**Background**

Makers of power modules want to test bare power chips before they are built in, because one bad chip scraps a module. Our wafer prober needs a vertical probe head that feeds the chip's full current through its top side.

The emitter metal is nine strips, 1.1 x 12.4 mm, at 1.43 mm pitch. In front of it lie fifteen gate and sense pads, 0.6 mm square: ten at 8.82 mm and five at 7.90 mm from the emitter's centre, the nearest 0.92 mm apart.

**Goals**

- Carry 300 A in 1 ms pulses at 1% duty, averaging at most 1 A a contact.
- At most 100 milliohms through any contact.
- Press each contact with 0.15 N or more at working height.
- Connect the emitter before the gate, and release it after.
- Insulate gate and sense contacts from each other and from the emitter: 100 megohms at 100 V.
- Last 100,000 landings. A damaged contact is changed at the bench with hand tools.

**Constraints**

- 200 heads a year, at a factory cost below €4,000 each.
- The chuck may overrun by 0.3 mm. Even then it bears at most 125 N, no contact presses above 0.4 N, and the chip clears everything but the contacts by 0.3 mm.
- Contact tips in one plane within 0.05 mm for the emitter.
- Chips at 15 to 125 °C, in room air.
- Tips at most 16 mm from the card holder's seat; mass at most 200 g, for the card changer.
- The holder has two rails 60 mm apart, four M4 screws on 70 x 44 mm, centred 5.5 mm in front of the emitter's centre, and two 3 mm m6 pins 70 mm apart, in line with that centre.
- The tester brings two M4 ring lugs, 8 mm wide, and a 2 x 8 plug at 2 mm pitch.

## Design

**How many contacts fit on nine strips**

300 A at 1 A each means at least 300 emitter contacts. Needles reaching in from the edges would have about 50 mm of perimeter to share, 0.17 mm each, so they would need several tiers, the inner ones reaching 6 mm over the others. I stand the contacts upright: spring pins, each sliding by itself.

One column per strip at 0.65 mm gives 9 x 19 = 171 pins and 1.75 A each. Two columns per strip give 342 pins and 300/342 = 0.88 A. The columns of a pair are 0.65 mm apart, as are the rows. Nineteen rows fill the strip; a twentieth would put the end tips over its edge. With fifteen gate and sense pins the head has 357.

**A live block, and a separate dead one**

The emitter pins all carry the same potential, so they need no insulation from each other. I put them in a copper block. Current then leaves each barrel both through its bore wall and through the rear plunger. From the field it crosses two sections of 14.3 x 3.3 mm, 94 mm² together, to the block's sides. At the full 100 milliohms a pin the heat is 300² x 0.1/342 = 26 W in the pulse, 0.26 W on average, which the copper takes easily.

Could the gate pins sit in the same block in insulating bushes? Two 0.55 mm bores 0.92 mm apart leave 0.37 mm. Bushes with 0.15 mm walls would leave 0.07 mm of copper, and live metal only 0.15 mm from each bore. So they get their own polyimide block, 0.15 mm away. It is a mineral-filled grade, which grows little when hot.

**One pin for both jobs**

The pins are 71,400 a year and dominate the cost, so I want a single pin. It is 11 mm long as fitted: a 0.5 mm phosphor bronze barrel with a 0.04 mm wall, a beryllium copper tip crimped into one end, a spring, and a beryllium copper rear plunger behind a rolled lip. All are gold plated. A shorter gate pin would give the late gate contact, but would be a second product. Instead the gate pins stand on pads 0.5 mm lower than the copper face, and their tips are 0.5 mm lower too.

The working stroke is 0.8 mm: 0.5 mm for that lag and 0.3 mm for the gate pins themselves. Barrels meet their retainer's floor at 1.2 mm, beyond the 1.1 mm that the permitted overrun reaches.

125 N over 357 pins is 0.35 N each. Starting at 0.15 N, the rate may be at most 0.20/1.1 = 0.18 N/mm. With 0.07 mm stainless wire, 0.31 mm mean diameter and 46 coils it is 70,000 x 0.07⁴/(8 x 0.31³ x 46) = 0.153 N/mm. Fitted 1.0 mm short of its free length, the spring gives 0.15 N at first touch and 0.28 N at the working stroke; gate pins reach 0.20 N. The wire then bears about 860 MPa, which I estimate at 38% of its strength. At the stop the spring is 3.9 mm long, against about 3.4 mm closed.

The rear plunger's tail is cut at 15°, so the spring pushes it sideways against the barrel with 0.28 x tan 15° = 0.075 N. That keeps most of the current out of the spring.

**Holding the tips level and upright**

The spring presses each tip's collar against a step in its bore, so the steps set the tip plane. At rest the emitter pins lift the block with 342 x 0.153 = 52 N. Counting only the copper between bores, 3.85 mm wide and 5 mm thick over the 24 mm between screws, it bows about 3 µm.

A rib under the pin field makes the bores 4.6 mm deep instead of 2.9 mm, and sinks into the retainer, so it adds no height. At working stroke a tip can wander 0.025 + 0.05 x 2.1/3.8 = 0.05 mm; without the rib it would be about 0.07 mm. The barrels' rear ends stand free in one well of the retainer, so it can't pinch them. The bores are 8.4 diameters deep with 0.1 mm of metal between them. Drilling and reaming from one side in one set-up keeps them in line with the dowel holes.

**The stack behind the pins**

The copper retainer stands on a chromium copper plate that takes the rear plungers and the two M4 lugs. Its pedestal rises 2.9 mm into the base plate, 0.5 mm above the gate pins' pads. Its flange is 7.5 mm thick and puts the lugs 3.5 mm behind the frame.

The base plate is G10 laminate, to become the heat-resistant G11, which the parts list doesn't name yet: it insulates the live stack from the frame and takes threads. It is 7.9 mm thick, so that a 12 mm dowel pressed flush with its underside ends 0.2 mm below the gate block's face. A circuit board in a pocket below carries one pad per gate or sense pin and the tester's header; these aren't in the model yet.

The frame that bolts to the rails is 4 mm aluminium, about 31 g. In steel it would weigh about 91 g and take the head to some 210 g. Holes at one end and slots at the other let it grow against base and rails; the gate block has one hole drawn out by 0.15 mm for the same reason.

**Making and assembling 200 a year**

Nothing here justifies a mould. Blocks, retainers and plates are milled and drilled, the copper ones then gold plated; plungers are turned, barrels parted off drawn tube. Bought parts are pan head and socket screws, washers, and 2.02 mm dowels, oversize so that none can drop onto a wafer.

1. Crimp barrel to tip, load spring and rear plunger, roll the lip.
2. Press the dowels into the power block, drop in its pins and screw on the retainer. The dowels enter the retainer before it reaches the pins. The gate head is closed the same way, but over its pins by hand.
3. Press the other dowels into base plate, current plate and frame. Screw the current plate under the base plate, then the frame, then the signal board.
4. Lower the power head, its dowels leading, onto the current plate and tighten it, then the gate head.

**Check against the brief**

- Current: met, 0.88 A a pin on average, of 1 A. How evenly the pins share it is to be tested.
- Resistance: to be tested.
- Force: met by calculation for each pin. At working height 0.28 N, gate 0.20 N, against 0.15 N. At the overrun 0.32 N a pin, against 0.4 N, and (342 x 2.1 + 15 x 1.6) x 0.153 = 114 N in all. The 125 N limit isn't secured yet: wire 0.002 mm thicker would give 127 N, so the springs' drawing must cap their mean rate at 0.168 N/mm.
- Overrun: met, 0.1 mm before the stop, with the chip 0.6 mm from the blocks, where 0.3 mm is asked. Screw heads are sunk 0.2 mm.
- Gate after emitter: met, by 0.5 mm.
- Insulation: to be tested. Neighbouring gate barrels are 0.42 mm apart, 0.32 mm at their rear ends with all play taken up.
- Tip plane and 100,000 landings: to be tested.
- Temperature: to be tested. The fits allow for growth, but the signal board's FR4 has little margin above 125 °C; I count on the board running cooler than the chip; if it doesn't, it needs a high-Tg laminate.
- Height: met, 7.9 + 4.3 + 1.7 = 13.9 mm of 16 mm.
- Mass: met, about 150 g of 200 g.
- Holder and lugs: met; the 56 mm base passes between the rails, 60 mm apart, the frame has its screw holes on 70 x 44 mm and its pin holes 70 mm apart, and the 8 mm lugs sit 10 mm apart. Plug: to be tested on the finished board.
- Changing a pin: met. Unscrew the head, then the retainer's two screws.
- Cost: not costed; pins and copper blocks must be priced against the €4,000. The single pin, catalogue screws and the absence of moulds serve it.

Weak spots still open: at the 1.2 mm stop the wire reaches about 1,050 MPa, 47% of its strength, so the prober's height setting must end the stroke. The gate block's screws turn in laminate each time it is serviced; unless a test shows that the threads last, they need metal inserts. And the 0.1 mm copper webs leave little room for a drill that wanders, so a trial block must be drilled before release.

design.py (build123d, millimetres) builds the pieces and their assembly, and ends with product, the parts list, where each made piece names the folder of its shop programs. Its other words: bodies: what moves as one, the first standing still; joins: how the copies of a body hold; joints: a tree, each at 0 in the pose drawn; holds_by: the pair that keeps a setting, or hand, or load; stops: copies that meet at the end of a range; springs: their two ends; order: each copy with the way it comes from, and how far; show: about six seconds of the product at work; stands: false if it is held, hung or bolted down; mounted: what a wall, door or bench holds; set: formed after fitting; part_of: the larger machine; yearly: how many are made in a year; spec: the ratings, loads, sizes and flows of such a product.

FILE: design.py
"""High-current vertical probe head for power chips, tips up.

Blocks and plates share x and y, measured from the middle of the emitter pins; z = 0 is each one's underside.
"""
from math import radians, tan

from build123d import *


def pair(x, y):
    return [(-x, y), (x, y)]


def spaced(count, pitch):
    return [(n - (count - 1) / 2) * pitch for n in range(count)]


def octagon(width, depth, corner, y=0, front_corner=None):
    """A rectangle with chamfered corners, clockwise."""
    x, back, front, f = width / 2, y + depth / 2, y - depth / 2, front_corner or corner
    right = [(x - corner, back), (x, back - corner), (x, front + f), (x - f, front)]
    return right + [(-u, v) for u, v in reversed(right)]


# Spring pin: the tip is crimped into a barrel, which slides in the block's bore over a sprung rear plunger
SHAFT_D = 0.3
POWER_TIPS, GATE_TIPS = 1.7, 1.2  # above the blocks: the emitter makes first and breaks last
OVERDRIVE, FULL_STROKE = 0.8, 1.2
PIN_L, PRELOAD = 11, 0.2  # as fitted, and how far that presses the rear plunger in
BORE_D, PLAY = 0.55, 0.05  # of each sliding fit as cut; about 0.03 when plated, so that the barrel leans on its bore
BARREL_D, WALL, BARREL_L = BORE_D - PLAY, 0.04, 6.7  # drawn tube
BARREL_BORE = BARREL_D - 2 * WALL
LIP_BORE, LIP_EDGE = 0.3, 0.01  # the end is rolled flat: it traps the rear plunger and stops on the retainer
REAR_SHAFT_D, TAIL_D = LIP_BORE - PLAY, BARREL_BORE - PLAY
TAIL_L, TAIL_CONE, BIAS = 0.7, 0.06, 15  # the spring tips the slanted tail against the barrel
SPIGOT_D, SPIGOT_L, NECK_D, NECK_L, COLLAR_D, COLLAR_L = 0.39, 0.2, 0.33, 0.4, 0.5, 0.2
SPRING_D, WIRE_D, COILS, SPRING_FREE = 0.38, 0.07, 46, 6.1  # 0.15 N at first touch, 0.28 N at the overdrive
REAR_GUIDE_L = 0.8
BARREL_Z = REAR_GUIDE_L + FULL_STROKE
REAR_L = BARREL_Z + WALL + PRELOAD + TAIL_CONE + TAIL_L
TIP_Z = BARREL_Z + BARREL_L - NECK_L - SPIGOT_L
TIP_L, SPRING_L = PIN_L - TIP_Z, TIP_Z - REAR_L
GATE_LAG = POWER_TIPS - GATE_TIPS
BIAS_PLANE = Plane((0, 0, TAIL_D / 2 * tan(radians(BIAS)))).rotated((0, BIAS, 0))

# Pin fields and their stepped bores
PAIRS, PAIR_PITCH, ROWS, PIN_PITCH = 9, 1.43, 19, 0.65
GROUPS, GATE_PITCH, GATE_ROW_Y = 5, 0.92, -7.9
POWER_PINS = [(x + side, y) for x in spaced(PAIRS, PAIR_PITCH) for side in spaced(2, PIN_PITCH) for y in spaced(ROWS, PIN_PITCH)]
GATE_X = [x + side for x in spaced(GROUPS, 2 * PAIR_PITCH) for side in spaced(2, GATE_PITCH)]
SENSE_X = GATE_X[:-2:2] + GATE_X[-1:]
GATE_PINS = [(x, GATE_ROW_Y - GATE_PITCH) for x in GATE_X] + [(x, GATE_ROW_Y) for x in SENSE_X]
GUIDE_D = 0.4
GUIDE_MOUTH = 0.05
REAR_MOUTH = 0.02  # leaves a flat seat for the barrel
POWER_GUIDE_L = PIN_L - POWER_TIPS - BARREL_Z - BARREL_L - COLLAR_L
GATE_GUIDE_L = POWER_GUIDE_L + GATE_LAG

# Screws and dowels
M16, M2, M3, M4 = 1.6, 2, 3, 4
PITCH = {M16: 0.35, M2: 0.4, M3: 0.5, M4: 0.7}
PAN_D, PAN_H, PAN_RIM, PAN_CROWN, PAN_R = 3.5, 1.3, 0.55, 1.8, 0.95  # M2 to JIS B 1111
CROSS_D, CROSS_W, CROSS_DEPTH = 2.4, 0.7, 1.1
CAP_HEAD = {M16: (3, 1.5), M3: (5.5, 2.5)}  # diameter and key, ISO 4762
CBORE_D, CBORE_DEPTH, MOUTH = 4, 1.5, 0.15
M2_CLEAR, POWER_SCREW_L, LONG_SCREW_L, GATE_SCREW_L, BOARD_SCREW_L = 2.4, 12, 10, 8, 6
WASHER_D, WASHER_BORE, WASHER_T = 5, 2.2, 0.3  # M2 to ISO 7089
M16_CLEAR, M16_CBORE, RETAINER_SCREW_L, KEY_SCREW_L = 1.8, 3.3, 6, 5
M3_CLEAR, M3_CBORE, M3_CBORE_DEPTH, PLATE_SCREW_L = 3.4, 6, 5, 8
PRESS_D, DOWEL_SUNK = 2, 0.2  # reamed H7
PLATED_PRESS_D = PRESS_D + 0.01  # where the plating lines the hole
DOWEL_D = PRESS_D + 0.02  # oversize, so that none can drop onto the wafer
DOWEL_L, FRAME_DOWEL_L, SLIP_D = 12, 8, 2.06
SLOT_RUN = 1  # of the slots in which the stiffener grows when hot
DRILL_POINT = 140

# Power block and its retainer
BLOCK_W, BLOCK_STAND, CORNER, BLEND, EDGE = 29.5, 4.3, 2.1, 0.3, 0.08
POWER_D, POWER_RIM = 14.3, 3.3
RIB_W, RIB_H = 14, 1.7  # under the pin field, so that the block alone guides the barrels
POWER_T = RIB_H + POWER_RIM
POWER_OUTLINE = octagon(BLOCK_W, POWER_D, CORNER)
SCREW_Y = 4.5
POWER_SCREWS = pair(12, SCREW_Y) + pair(12, -SCREW_Y)
POWER_DOWELS = pair(10, 0)  # fast in the block: they lead the retainer over the pins, and the closed head onto the current plate
POWER_RETAINER_T = PIN_L - POWER_TIPS - POWER_RIM
CHANNEL, CHANNEL_DEPTH = (RIB_W + 0.3, 20, 2.5), RIB_H + 0.1  # right across the retainer, clear of the rib
WELL, WELL_DEPTH = (13.6, 12.7, 1.1), POWER_RETAINER_T - REAR_GUIDE_L  # round the barrels' ends; its floor is their stop
POWER_RETAINER_SCREWS = [(side * 8.9, side * 3.1) for side in (-1, 1)]
POWER_TAP, POWER_TAP_DRILL, POWER_HEAD_SEAT = 2.15, 2.95, 1.7  # depths

# Gate block and its retainer
GATE_D, GATE_CORNER, BLOCK_GAP = 8.6, 1.1, 0.15
GATE_BACK = -POWER_D / 2 - BLOCK_GAP
GATE_OUTLINE = octagon(BLOCK_W, GATE_D, CORNER, GATE_BACK - GATE_D / 2, GATE_CORNER)
GATE_SCREWS = pair(9.1, -10.1)
GATE_DOWELS = pair(12.8, -13)
GATE_SLOT_RUN = 0.15  # the right hole is drawn out under its round mouth, for the block to grow when hot
KEY_W, KEY_D, KEY_R, KEY_H, KEY_Y = 10, 4, 1.75, 0.7, -12.1  # under the block, to line the retainer up both ways
KEY_PLAY, SOCKET_DEPTH = 0.02, 0.6  # the key's end seats on the socket's floor
SOCKET = KEY_W + 2 * KEY_PLAY, KEY_D + 2 * KEY_PLAY, KEY_R + KEY_PLAY
GATE_T = KEY_H + BLOCK_STAND
GATE_RETAINER_W, GATE_RETAINER_D, GATE_RETAINER_R, GATE_RETAINER_T = 13.9, 7.9, 2, 5
CLEAR_BORE_D = 0.6  # in the retainer, with a flat floor as the barrel's stop
KEY_SCREWS = pair(3, KEY_Y)
GATE_TAP, GATE_TAP_DRILL, GATE_HEAD_SEAT = 3.73, 4.5, 2.6  # depths

# Base plate
BASE_W, BASE_D, BASE_Y, BASE_CORNER = 56, 56, -5.5, 2
BASE_T = DOWEL_L + DOWEL_SUNK - BLOCK_STAND  # the gate block's dowels are pressed flush with the underside
BASE_OUTLINE = octagon(BASE_W, BASE_D, BASE_CORNER, BASE_Y)
WINDOW_W, WINDOW_D, WINDOW_R = 30.4, 15, 2.5
PLATE_SCREWS = pair(18, SCREW_Y) + pair(18, -SCREW_Y)
PLATE_DOWELS = pair(19, 0)
BASE_SCREW_X, BASE_SCREW_Y, BASE_MOUTH = 23.5, 22, 0.05
BASE_ROWS = BASE_Y + BASE_SCREW_Y, BASE_Y - BASE_SCREW_Y
BASE_SCREWS = [(x, y) for y in BASE_ROWS for x in spaced(3, BASE_SCREW_X)]
FRAME_DOWELS, FRAME_SLOT_DEPTH = pair(BASE_SCREW_X, -18), 4.4  # in a hole and a slot
SLOT_GAP = 0.15  # round the gate retainer

# Signal board, in a pocket under the base plate
BOARD_W, BOARD_D, BOARD_T, BOARD_Y, BOARD_R = 31, 17, 1.6, -15.5, 2
BOARD_SCREWS, BOARD_HOLE, BOARD_DOWEL_HOLE = pair(9.2, -14.3), 2.2, 2.1
BOARD_TIP_HOLE = 2.5  # under the tips of the gate screws
BOARD_HOLES = (BOARD_SCREWS, BOARD_HOLE), (GATE_DOWELS, BOARD_DOWEL_HOLE), (GATE_SCREWS, BOARD_TIP_HOLE)
POCKET_GAP, HEADER_Y = 0.5, -19.5
POCKET = BOARD_W + 2 * POCKET_GAP, BOARD_D + 2 * POCKET_GAP, BOARD_R + POCKET_GAP
POCKET_DEPTH = BASE_T + BLOCK_STAND + GATE_TIPS - PIN_L
RELIEF, RELIEF_DEPTH = (20, 5.5, 2), 2.8  # over the header's solder tails

# Current plate
FLANGE_W, FLANGE_D, FLANGE_T, PEDESTAL_D, PLATE_CORNER = 44, 17, 7.5, 13, 1
FLANGE_OUTLINE = octagon(FLANGE_W, FLANGE_D, PLATE_CORNER)
PEDESTAL_OUTLINE = octagon(BLOCK_W, PEDESTAL_D, PLATE_CORNER)
PLATE_T = FLANGE_T + POCKET_DEPTH + GATE_LAG
NOTCH = POCKET[0], 8, POCKET[2]  # in the flange, to let the signal board out
NOTCH_Y = -(PEDESTAL_D + NOTCH[1]) / 2
TERMINALS, TERMINAL_TAP, TERMINAL_DRILL = pair(5, 0), 6.5, 8.3  # for the tester's M4 ring lugs, 3.5 clear of the stiffener
M2_TAP, M2_TAP_DRILL = 5.3, 6.8  # depths

# Stiffener
FRAME_W, FRAME_T, FRAME_R, FRAME_GAP = 80, 4, 3.5, 2
FRAME_OUTLINE = octagon(FRAME_W, BASE_D, BASE_CORNER, BASE_Y)
FRAME_WINDOW = FLANGE_W + 2 * FRAME_GAP, FLANGE_D + 2 * FRAME_GAP, FRAME_R
PLUG_WINDOW, PLUG_Y = (33, 22, FRAME_R), -14  # passes the signal board and the tester's plug
MOUNT_X, MOUNT_D, LOCATOR_D = 35, 4.5, 3.02  # the card holder's M4 screws; a hole and a slot for its 3 m6 pins
MOUNTS = [place for y in BASE_ROWS for place in pair(MOUNT_X, y)]
LOCATORS = pair(MOUNT_X, 0)

# Levels in the head
BASE_TOP = FLANGE_T + BASE_T
BLOCK_TOP = BASE_TOP + BLOCK_STAND
PAD_Z = FLANGE_T + POCKET_DEPTH
GATE_RETAINER_Z = BASE_TOP - KEY_H + SOCKET_DEPTH - GATE_RETAINER_T
GATE_REAR_GUIDE_L = PAD_Z + REAR_GUIDE_L - GATE_RETAINER_Z
PINS = [(x, y, PLATE_T) for x, y in POWER_PINS] + [(x, y, PAD_Z) for x, y in GATE_PINS]

UP, DOWN = (Align.CENTER, Align.CENTER, Align.MIN), (Align.CENTER, Align.CENTER, Align.MAX)
FLIP = (180, 0, 0)


def point(d):
    """Length of a drill's point."""
    return d / 2 / tan(radians(DRILL_POINT / 2))


def outline(corners, z=0, blend=0):
    with BuildSketch(Plane.XY.offset(z)) as sketch:
        Polygon(*reversed(corners), align=None)
        if blend:
            fillet(sketch.vertices(), blend)
    return sketch.sketch


def rounded(size, y=0):
    with BuildSketch() as sketch, Locations((0, y)):
        RectangleRounded(*size)
    return sketch.sketch


def slot(place, width, run=SLOT_RUN):
    with BuildSketch() as sketch, Locations(place):
        SlotCenterToCenter(run, width)
    return sketch.sketch


def gate_retainer_outline(gap=0):
    """Grown by a gap on all sides but that toward the power block."""
    with BuildSketch() as sketch:
        with Locations((0, GATE_BACK)):
            Rectangle(GATE_RETAINER_W + 2 * gap, GATE_RETAINER_D + gap, align=(Align.CENTER, Align.MAX))
        fillet(sketch.vertices().group_by(Axis.Y)[0], GATE_RETAINER_R + gap)
    return sketch.sketch


def turned(*profile):
    """A solid of revolution about z, from (diameter, z) corners."""
    ends = [(0, z) for d, z in (profile[-1], profile[0]) if d]
    with BuildPart() as solid:
        with BuildSketch(Plane.XZ):
            Polygon(*[(d / 2, z) for d, z in profile], *ends, align=None)
        revolve(axis=Axis.Z)
    return solid.part


def holes(places, profile):
    """Cuts a hole of this profile at each place."""
    form = turned(*profile)
    with Locations(*places):
        add(form, mode=Mode.SUBTRACT)


def through(d, thickness, mouth=MOUTH, floor=0):
    """Profile of a hole with a chamfered upper mouth."""
    return [(d, floor), (d, thickness - mouth), (d + 2 * mouth, thickness)]


def lead_in(d, thickness, mouth=MOUTH, z=0):
    """The same, chamfered below as well for a dowel that enters there."""
    return [(d + 2 * EDGE, z)] + through(d, thickness, mouth, z + EDGE)


def pan_seat(thickness, mouth=MOUTH):
    """Profile of a counterbore for an M2 pan head."""
    floor = thickness - CBORE_DEPTH
    return [(M2_CLEAR, 0), (M2_CLEAR, floor)] + through(CBORE_D, thickness, mouth, floor)


def cap_seat(d, cbore, depth, thickness):
    """Profile of a counterbore in the underside."""
    return [(cbore, 0), (cbore, depth)] + through(d, thickness, floor=depth)


def tapped(d, tap, drill, z=0, way=1):
    """Profile of a blind tapped hole."""
    core = d - PITCH[d]
    return [(w, z + way * h) for w, h in ((d, 0), (d, tap), (core, tap), (core, drill - point(core)), (0, drill))]


def pin_bore(step, end):
    """Profile of a barrel's bore, which narrows at the step to let only the tip out."""
    return [(BORE_D, 0), (BORE_D, step - point(BORE_D - GUIDE_D)), (GUIDE_D, step), (GUIDE_D, end)]


def make_power_block():
    with BuildPart() as block:
        extrude(outline(POWER_OUTLINE, RIB_H, BLEND), POWER_RIM)
        chamfer(block.edges().group_by(Axis.Z)[-1], EDGE)
        Box(RIB_W, POWER_D, RIB_H, align=UP)
        holes(POWER_SCREWS, pan_seat(POWER_T))
        holes(POWER_DOWELS, lead_in(PLATED_PRESS_D, POWER_T, z=RIB_H))
        holes(POWER_RETAINER_SCREWS, tapped(M16, POWER_TAP, POWER_TAP_DRILL, RIB_H))
        holes(POWER_PINS, pin_bore(POWER_T - POWER_GUIDE_L, POWER_T - GUIDE_MOUTH) + [(GUIDE_D + 2 * GUIDE_MOUTH, POWER_T)])
    return block.part


def make_power_retainer():
    with BuildPart() as retainer:
        extrude(outline(POWER_OUTLINE, blend=BLEND), POWER_RETAINER_T)
        chamfer(retainer.edges().group_by(Axis.Z)[-1], EDGE)
        for size, depth in (CHANNEL, CHANNEL_DEPTH), (WELL, WELL_DEPTH):
            extrude(Pos(Z=POWER_RETAINER_T) * rounded(size), -depth, mode=Mode.SUBTRACT)
        holes(POWER_SCREWS, through(M2_CLEAR, POWER_RETAINER_T))
        holes(POWER_DOWELS, through(SLIP_D, POWER_RETAINER_T))
        holes(POWER_RETAINER_SCREWS, cap_seat(M16_CLEAR, M16_CBORE, POWER_HEAD_SEAT, POWER_RETAINER_T))
        holes(POWER_PINS, through(GUIDE_D, REAR_GUIDE_L, REAR_MOUTH))
    return retainer.part


def make_gate_block():
    with BuildPart() as block:
        extrude(outline(GATE_OUTLINE, KEY_H, BLEND), BLOCK_STAND)
        chamfer(block.edges().group_by(Axis.Z)[-1], EDGE)
        extrude(rounded((KEY_W, KEY_D, KEY_R), KEY_Y), KEY_H)
        holes(GATE_SCREWS, pan_seat(GATE_T, EDGE))
        holes(GATE_DOWELS, lead_in(SLIP_D, GATE_T, EDGE, KEY_H))
        extrude(slot(GATE_DOWELS[1], SLIP_D, GATE_SLOT_RUN), GATE_T, mode=Mode.SUBTRACT)
        holes(KEY_SCREWS, tapped(M16, GATE_TAP, GATE_TAP_DRILL))
        holes(GATE_PINS, pin_bore(GATE_T - GATE_GUIDE_L, GATE_T))
    return block.part


def make_gate_retainer():
    with BuildPart() as retainer:
        extrude(gate_retainer_outline(), GATE_RETAINER_T)
        extrude(Pos(Z=GATE_RETAINER_T) * rounded(SOCKET, KEY_Y), -SOCKET_DEPTH, mode=Mode.SUBTRACT)
        holes(KEY_SCREWS, cap_seat(M16_CLEAR, M16_CBORE, GATE_HEAD_SEAT, GATE_RETAINER_T - SOCKET_DEPTH))
        holes(GATE_PINS, [(GUIDE_D, 0), (GUIDE_D, GATE_REAR_GUIDE_L)] + through(CLEAR_BORE_D, GATE_RETAINER_T, GUIDE_MOUTH, GATE_REAR_GUIDE_L))
    return retainer.part


def make_base_plate():
    with BuildPart() as base:
        extrude(outline(BASE_OUTLINE), BASE_T)
        chamfer(base.edges().group_by(Axis.Z)[-1], MOUTH)
        extrude(rounded((WINDOW_W, WINDOW_D, WINDOW_R)), BASE_T, mode=Mode.SUBTRACT)
        extrude(gate_retainer_outline(SLOT_GAP), BASE_T, mode=Mode.SUBTRACT)
        extrude(rounded(POCKET, BOARD_Y), POCKET_DEPTH, mode=Mode.SUBTRACT)
        extrude(rounded(RELIEF, HEADER_Y), POCKET_DEPTH + RELIEF_DEPTH, mode=Mode.SUBTRACT)
        extrude(slot(FRAME_DOWELS[1], SLIP_D), FRAME_SLOT_DEPTH, mode=Mode.SUBTRACT)
        holes(BASE_SCREWS, pan_seat(BASE_T, BASE_MOUTH))
        holes(PLATE_SCREWS, through(M3, BASE_T))
        holes(GATE_SCREWS + BOARD_SCREWS, through(M2, BASE_T))
        holes(GATE_DOWELS, through(PRESS_D, BASE_T))
        holes(PLATE_DOWELS + FRAME_DOWELS[:1], lead_in(SLIP_D, BASE_T))
    return base.part


def make_current_plate():
    with BuildPart() as plate:
        extrude(outline(FLANGE_OUTLINE), FLANGE_T)
        extrude(rounded(NOTCH, NOTCH_Y), FLANGE_T, mode=Mode.SUBTRACT)
        extrude(outline(PEDESTAL_OUTLINE), PLATE_T)
        holes(PLATE_SCREWS, cap_seat(M3_CLEAR, M3_CBORE, M3_CBORE_DEPTH, FLANGE_T))
        holes(PLATE_DOWELS, through(PRESS_D, FLANGE_T))
        holes(POWER_DOWELS, through(SLIP_D, PLATE_T))
        holes(POWER_SCREWS, tapped(M2, M2_TAP, M2_TAP_DRILL, PLATE_T, -1))
        holes(TERMINALS, tapped(M4, TERMINAL_TAP, TERMINAL_DRILL))
    return plate.part


def make_stiffener():
    with BuildPart() as frame:
        extrude(outline(FRAME_OUTLINE), FRAME_T)
        chamfer(frame.edges().filter_by(Plane.XY), MOUTH)
        extrude(rounded(FRAME_WINDOW), FRAME_T, mode=Mode.SUBTRACT)
        extrude(rounded(PLUG_WINDOW, PLUG_Y), FRAME_T, mode=Mode.SUBTRACT)
        extrude(slot(LOCATORS[1], LOCATOR_D), FRAME_T, mode=Mode.SUBTRACT)
        for places, d in (BASE_SCREWS, M2), (FRAME_DOWELS, PRESS_D), (MOUNTS, MOUNT_D), (LOCATORS[:1], LOCATOR_D):
            holes(places, through(d, FRAME_T))
    return frame.part


def make_signal_board():
    with BuildPart() as board:
        extrude(rounded((BOARD_W, BOARD_D, BOARD_R), BOARD_Y), BOARD_T)
        for places, d in BOARD_HOLES:
            with Locations(*places):
                Hole(d / 2)
    return board.part


def make_barrel():
    crimp = BARREL_L - NECK_L
    neck = (BARREL_BORE, crimp), (NECK_D, crimp + WALL), (NECK_D, BARREL_L)
    with BuildPart() as barrel:
        add(turned((BARREL_D - 2 * LIP_EDGE, 0), (BARREL_D, LIP_EDGE), *[(d + 2 * WALL, z) for d, z in neck]))
        add(turned((LIP_BORE, 0), (LIP_BORE, WALL), (BARREL_BORE, WALL), *neck), mode=Mode.SUBTRACT)
    return barrel.part


def plunger(length, *tail):
    """A round-tipped shaft on a tail of this profile."""
    d = tail[-1][0]
    centre = length - d / 2
    with BuildPart() as pin:
        add(turned(*tail, (d, centre)))
        with Locations((0, 0, centre)):
            Sphere(d / 2)
    return pin.part


def make_tip_plunger():
    collar = SPIGOT_L + NECK_L
    return plunger(TIP_L, (SPIGOT_D, 0), (SPIGOT_D, SPIGOT_L), (NECK_D, SPIGOT_L), (NECK_D, collar),
                   (COLLAR_D, collar), (COLLAR_D, collar + COLLAR_L), (SHAFT_D, collar + COLLAR_L))


def make_rear_plunger():
    with BuildPart() as pin:
        add(plunger(REAR_L, (TAIL_D, 0), (TAIL_D, TAIL_L), (REAR_SHAFT_D, TAIL_L + TAIL_CONE)))
        split(bisect_by=BIAS_PLANE)
    return pin.part


def tube(d, bore, length):
    with BuildPart() as sleeve:
        Cylinder(d / 2, length, align=UP)
        Hole(bore / 2)
    return sleeve.part


def make_spring():
    return tube(SPRING_D, SPRING_D - 2 * WIRE_D, SPRING_L)


def make_pan_screw(length):
    with BuildPart() as recess:
        with BuildSketch(Plane.XY.offset(PAN_H)) as cross:
            Rectangle(CROSS_D, CROSS_W)
            Rectangle(CROSS_W, CROSS_D)
            chamfer(cross.vertices().sort_by_distance((0, 0, 0))[:4], CROSS_W / 3)
        extrude(amount=-CROSS_DEPTH)
        add(turned((1.2 * CROSS_W, PAN_H - CROSS_DEPTH), (CROSS_D, PAN_H)), mode=Mode.INTERSECT)
    with BuildPart() as screw:
        crown, rim = (PAN_CROWN / 2, PAN_H), (PAN_D / 2, PAN_RIM)
        with BuildSketch(Plane.XZ):
            with BuildLine():
                Polyline(crown, (0, PAN_H), (0, -length), (M2 / 2, -length), (M2 / 2, 0), (PAN_D / 2, 0), rim)
                RadiusArc(crown, rim, PAN_R)
            make_face()
        revolve(axis=Axis.Z)
        chamfer(screw.edges().sort_by(Axis.Z)[0], PITCH[M2] / 2)
        add(recess.part, mode=Mode.SUBTRACT)
    return screw.part


def make_cap_screw(d, length):
    head_d, key = CAP_HEAD[d]
    with BuildPart() as screw:
        Cylinder(head_d / 2, d, align=UP)
        Cylinder(d / 2, length, align=DOWN)
        chamfer(screw.edges().sort_by(Axis.Z)[0], 0.12 * d)
        with BuildSketch(Plane.XY.offset(d)):
            RegularPolygon(key / 2, 6, major_radius=False)
        extrude(amount=-d / 2, mode=Mode.SUBTRACT)
    return screw.part


def make_dowel(length):
    with BuildPart() as dowel:
        Cylinder(DOWEL_D / 2, length, align=UP)
        chamfer(dowel.edges().filter_by(GeomType.CIRCLE), MOUTH)
    return dowel.part


if __name__ == "__main__":
    barrel, tip, rear, spring = make_barrel(), make_tip_plunger(), make_rear_plunger(), make_spring()
    power_screw, long_screw, gate_screw, board_screw = map(make_pan_screw, (POWER_SCREW_L, LONG_SCREW_L, GATE_SCREW_L, BOARD_SCREW_L))
    retainer_screw, key_screw = make_cap_screw(M16, RETAINER_SCREW_L), make_cap_screw(M16, KEY_SCREW_L)
    plate_screw, washer = make_cap_screw(M3, PLATE_SCREW_L), tube(WASHER_D, WASHER_BORE, WASHER_T)
    dowel, frame_dowel = make_dowel(DOWEL_L), make_dowel(FRAME_DOWEL_L)
    assembly = Compound(children=[
        Location((0, 0, FLANGE_T)) * make_base_plate(),  # Base plate-1
        Location((0, 0, 0)) * make_current_plate(),  # Current plate-1
        Location((0, 0, FLANGE_T - FRAME_T)) * make_stiffener(),  # Stiffener-1
        Location((0, 0, PAD_Z - BOARD_T)) * make_signal_board(),  # Signal board-1
        Location((0, 0, BLOCK_TOP - POWER_T)) * make_power_block(),  # Power block-1
        Location((0, 0, PLATE_T)) * make_power_retainer(),  # Power retainer-1
        Location((0, 0, BASE_TOP - KEY_H)) * make_gate_block(),  # Gate block-1
        Location((0, 0, GATE_RETAINER_Z)) * make_gate_retainer(),  # Gate retainer-1
        *[Location((x, y, z + BARREL_Z)) * barrel for x, y, z in PINS],  # Barrel
        *[Location((x, y, z + TIP_Z)) * tip for x, y, z in PINS],  # Tip plunger
        *[Location((x, y, z + REAR_L)) * spring for x, y, z in PINS],  # Spring
        *[Location((x, y, z + REAR_L), FLIP) * rear for x, y, z in PINS],  # Rear plunger
        *[Location((x, y, BLOCK_TOP - CBORE_DEPTH), 20) * power_screw for x, y in POWER_SCREWS],  # Power screw
        *[Location((x, y, BASE_TOP - CBORE_DEPTH), 10) * long_screw for x, y in BASE_SCREWS],  # Long screw
        *[Location((x, y, BLOCK_TOP - CBORE_DEPTH), turn) * gate_screw for (x, y), turn in zip(GATE_SCREWS, (0, 20))],  # Gate screw
        *[Location((x, y, PAD_Z - BOARD_T - WASHER_T)) * washer for x, y in BOARD_SCREWS],  # Washer
        *[Location((x, y, PAD_Z - BOARD_T - WASHER_T), FLIP) * board_screw for x, y in BOARD_SCREWS],  # Board screw
        *[Location((x, y, M3_CBORE_DEPTH), FLIP) * plate_screw for x, y in PLATE_SCREWS],  # Plate screw
        *[Location((x, y, PLATE_T + POWER_HEAD_SEAT), FLIP) * retainer_screw for x, y in POWER_RETAINER_SCREWS],  # Retainer screw
        *[Location((x, y, GATE_RETAINER_Z + GATE_HEAD_SEAT), FLIP) * key_screw for x, y in KEY_SCREWS],  # Key screw
        *[Location((x, y, BLOCK_TOP - DOWEL_SUNK - DOWEL_L)) * dowel for x, y in POWER_DOWELS + GATE_DOWELS],  # Dowel
        *[Location((x, y, BASE_TOP - DOWEL_L)) * dowel for x, y in PLATE_DOWELS],  # Dowel
        *[Location((x, y, FLANGE_T - FRAME_T)) * frame_dowel for x, y in FRAME_DOWELS],  # Frame dowel
    ])


def copies(name, numbers):
    return [f"{name}-{n}" for n in numbers]


def put(names, way):
    return {"put": names, "from": [0, 0, way], "travel": 20}


def pan_screw(length):
    return {"bought": f"cross-recess pan head screw JIS B 1111 M2x{length}", "material": "stainless steel 304", "finish": "stainless steel",
            "threads": [{"male": True, "d": M2, "pitch": PITCH[M2], "from": [0, 0, 0], "to": [0, 0, -length]}]}


def dowel_pin(length):
    return {"bought": f"hardened oversize dowel pin {DOWEL_D:g} x {length}, stainless", "material": "stainless steel 420", "finish": "stainless steel"}


def loaded_block(side, screw, *first):
    """Each barrel is crimped on its tip, filled and rolled shut; the pins drop into their block from behind, under the retainer."""
    ways = {"Barrel": ABOVE, "Tip plunger": ABOVE, "Spring": BELOW, "Rear plunger": BELOW}
    filling = [put(copies(name, SIDES[side][half::2]), way) for name, way in ways.items() for half in (0, 1)]
    return [{"group": f"{side} pins", "steps": filling},
            {"group": f"{side} head", "steps": [{"put": [f"{side} block-1"]}, *first, put([f"@{side} pins"], BELOW),
                                                put([f"{side} retainer-1"], BELOW), put(copies(screw, (1, 2)), BELOW)]}]


ABOVE, BELOW = 1, -1
SIDES = {"Power": range(1, len(POWER_PINS) + 1), "Gate": range(len(POWER_PINS) + 1, len(PINS) + 1)}
DOWELS = {"Power block-1": copies("Dowel", (1, 2)), "Base plate-1": copies("Dowel", (3, 4)),
          "Current plate-1": copies("Dowel", (5, 6)), "Stiffener-1": copies("Frame dowel", (1, 2))}

product = {
    "name": "High-current vertical probe head",
    "yearly": 200,
    "part_of": "wafer prober",
    "stands": False,
    "mounted": ["Stiffener-1"],
    "pieces": {
        "Base plate": {"folder": "base_plate", "material": "G10 laminate", "finish": "#957c63 plastic"},
        "Current plate": {"folder": "current_plate", "material": "copper CuCr1Zr", "finish": "gold"},
        "Stiffener": {"folder": "stiffener", "material": "aluminium 6061-T6", "finish": "anodised aluminium"},
        "Signal board": {"folder": "signal_board", "material": "FR4"},
        "Power block": {"folder": "power_block", "material": "copper CuCr1Zr", "finish": "gold"},
        "Power retainer": {"folder": "power_retainer", "material": "copper CuCr1Zr", "finish": "gold"},
        # Gate block and retainer are of a mineral-filled, low-expansion grade
        "Gate block": {"folder": "gate_block", "material": "polyimide", "finish": "#a07e5e plastic"},
        "Gate retainer": {"folder": "gate_retainer", "material": "polyimide", "finish": "#a07e5e plastic"},
        "Barrel": {"folder": "barrel", "material": "phosphor bronze", "finish": "gold", "set": True},
        "Tip plunger": {"folder": "tip_plunger", "material": "beryllium copper", "finish": "gold"},
        "Rear plunger": {"folder": "rear_plunger", "material": "beryllium copper", "finish": "gold"},
        "Spring": {"folder": "spring", "material": "stainless steel 304", "finish": "gold"},
        "Power screw": pan_screw(POWER_SCREW_L),
        "Long screw": pan_screw(LONG_SCREW_L),
        "Gate screw": pan_screw(GATE_SCREW_L),
        "Board screw": pan_screw(BOARD_SCREW_L),
        "Plate screw": {"bought": f"ISO4762 M3x{PLATE_SCREW_L}", "finish": "stainless steel"},
        "Retainer screw": {"bought": f"ISO4762 M1.6x{RETAINER_SCREW_L}", "finish": "stainless steel"},
        "Key screw": {"bought": f"ISO4762 M1.6x{KEY_SCREW_L}", "finish": "stainless steel"},
        "Washer": {"bought": "ISO7089 M2", "finish": "stainless steel"},
        "Dowel": dowel_pin(DOWEL_L),
        "Frame dowel": dowel_pin(FRAME_DOWEL_L),
    },
    "bodies": {"head": ["Base plate-1"],
               **{f"{side} tips": copies("Tip plunger", pins) + copies("Barrel", pins) for side, pins in SIDES.items()}},
    "joins": [*[[f"Tip plunger-{n}", f"Barrel-{n}", "crimp"] for pins in SIDES.values() for n in pins],
              *[[pin, plate, "press"] for plate, pins in DOWELS.items() for pin in pins]],
    # The range is a pin's whole travel; in use the prober ends it at the overdrive, and the springs bring it back.
    "joints": [{"name": f"{side} stroke", "type": "slide", "on": "head", "moves": f"{side} tips", "axis": [0, 0, -1],
                "at": [*PINS[pins[0] - 1][:2], BASE_TOP], "range": [0, FULL_STROKE], "holds_by": "load"} for side, pins in SIDES.items()],
    "stops": [{"joint": f"{side} stroke", "at": at, "between": [f"{piece}-{pins[0]}", f"{side} {plate}-1"]} for side, pins in SIDES.items()
              for at, piece, plate in ((0, "Tip plunger", "block"), (FULL_STROKE, "Barrel", "retainer"))],
    "springs": [{"copy": f"Spring-{n}", "from": ["head", [x, y, z + REAR_L]], "to": [f"{side} tips", [x, y, z + TIP_Z]]}
                for side, pins in SIDES.items() for n, (x, y, z) in enumerate(PINS, 1) if n in pins],
    "order": [
        *loaded_block("Power", "Retainer screw", put(DOWELS["Power block-1"], BELOW)),
        *loaded_block("Gate", "Key screw"),
        {"group": "plate", "steps": [{"put": ["Current plate-1"]}, put(DOWELS["Current plate-1"], ABOVE)]},
        {"group": "frame", "steps": [{"put": ["Stiffener-1"]}, put(DOWELS["Stiffener-1"], ABOVE)]},
        {"put": ["Base plate-1"]}, put(DOWELS["Base plate-1"], ABOVE),
        put(["@plate"], BELOW), put(copies("Plate screw", (1, 2, 3, 4)), BELOW),
        put(["@frame"], BELOW), put(copies("Long screw", range(1, 7)), ABOVE),
        put(["Signal board-1"], BELOW), put(copies("Washer", (1, 2)), BELOW), put(copies("Board screw", (1, 2)), BELOW),
        put(["@Power head"], ABOVE), put(copies("Power screw", (1, 2, 3, 4)), ABOVE),
        put(["@Gate head"], ABOVE), put(copies("Gate screw", (1, 2)), ABOVE),
    ],
    "show": [{"move": {"Power stroke": travel, "Gate stroke": max(travel - GATE_LAG, 0)}, "seconds": 0.75}
             for travel in 2 * (GATE_LAG, OVERDRIVE, GATE_LAG, 0)],
    # Rated 300 A in pulses of 1 ms at 1% duty; the temperatures are the chip's.
    "spec": {"size": [FRAME_W, BASE_D, BLOCK_TOP + POWER_TIPS], "grams": 150, "range_c": [15, 125],
             "loads": [{"on": "Current plate-1", "newtons": 120, "way": [0, 0, -1], "at": [0, 0, PLATE_T]}],  # all pins at full stroke
             "mates": [["Current plate-1", "M4"], ["Stiffener-1", "card holder seat"], ["Signal board-1", "JST PHD 2x8"],
                       ["Tip plunger-1", "chip pad"]]},
}
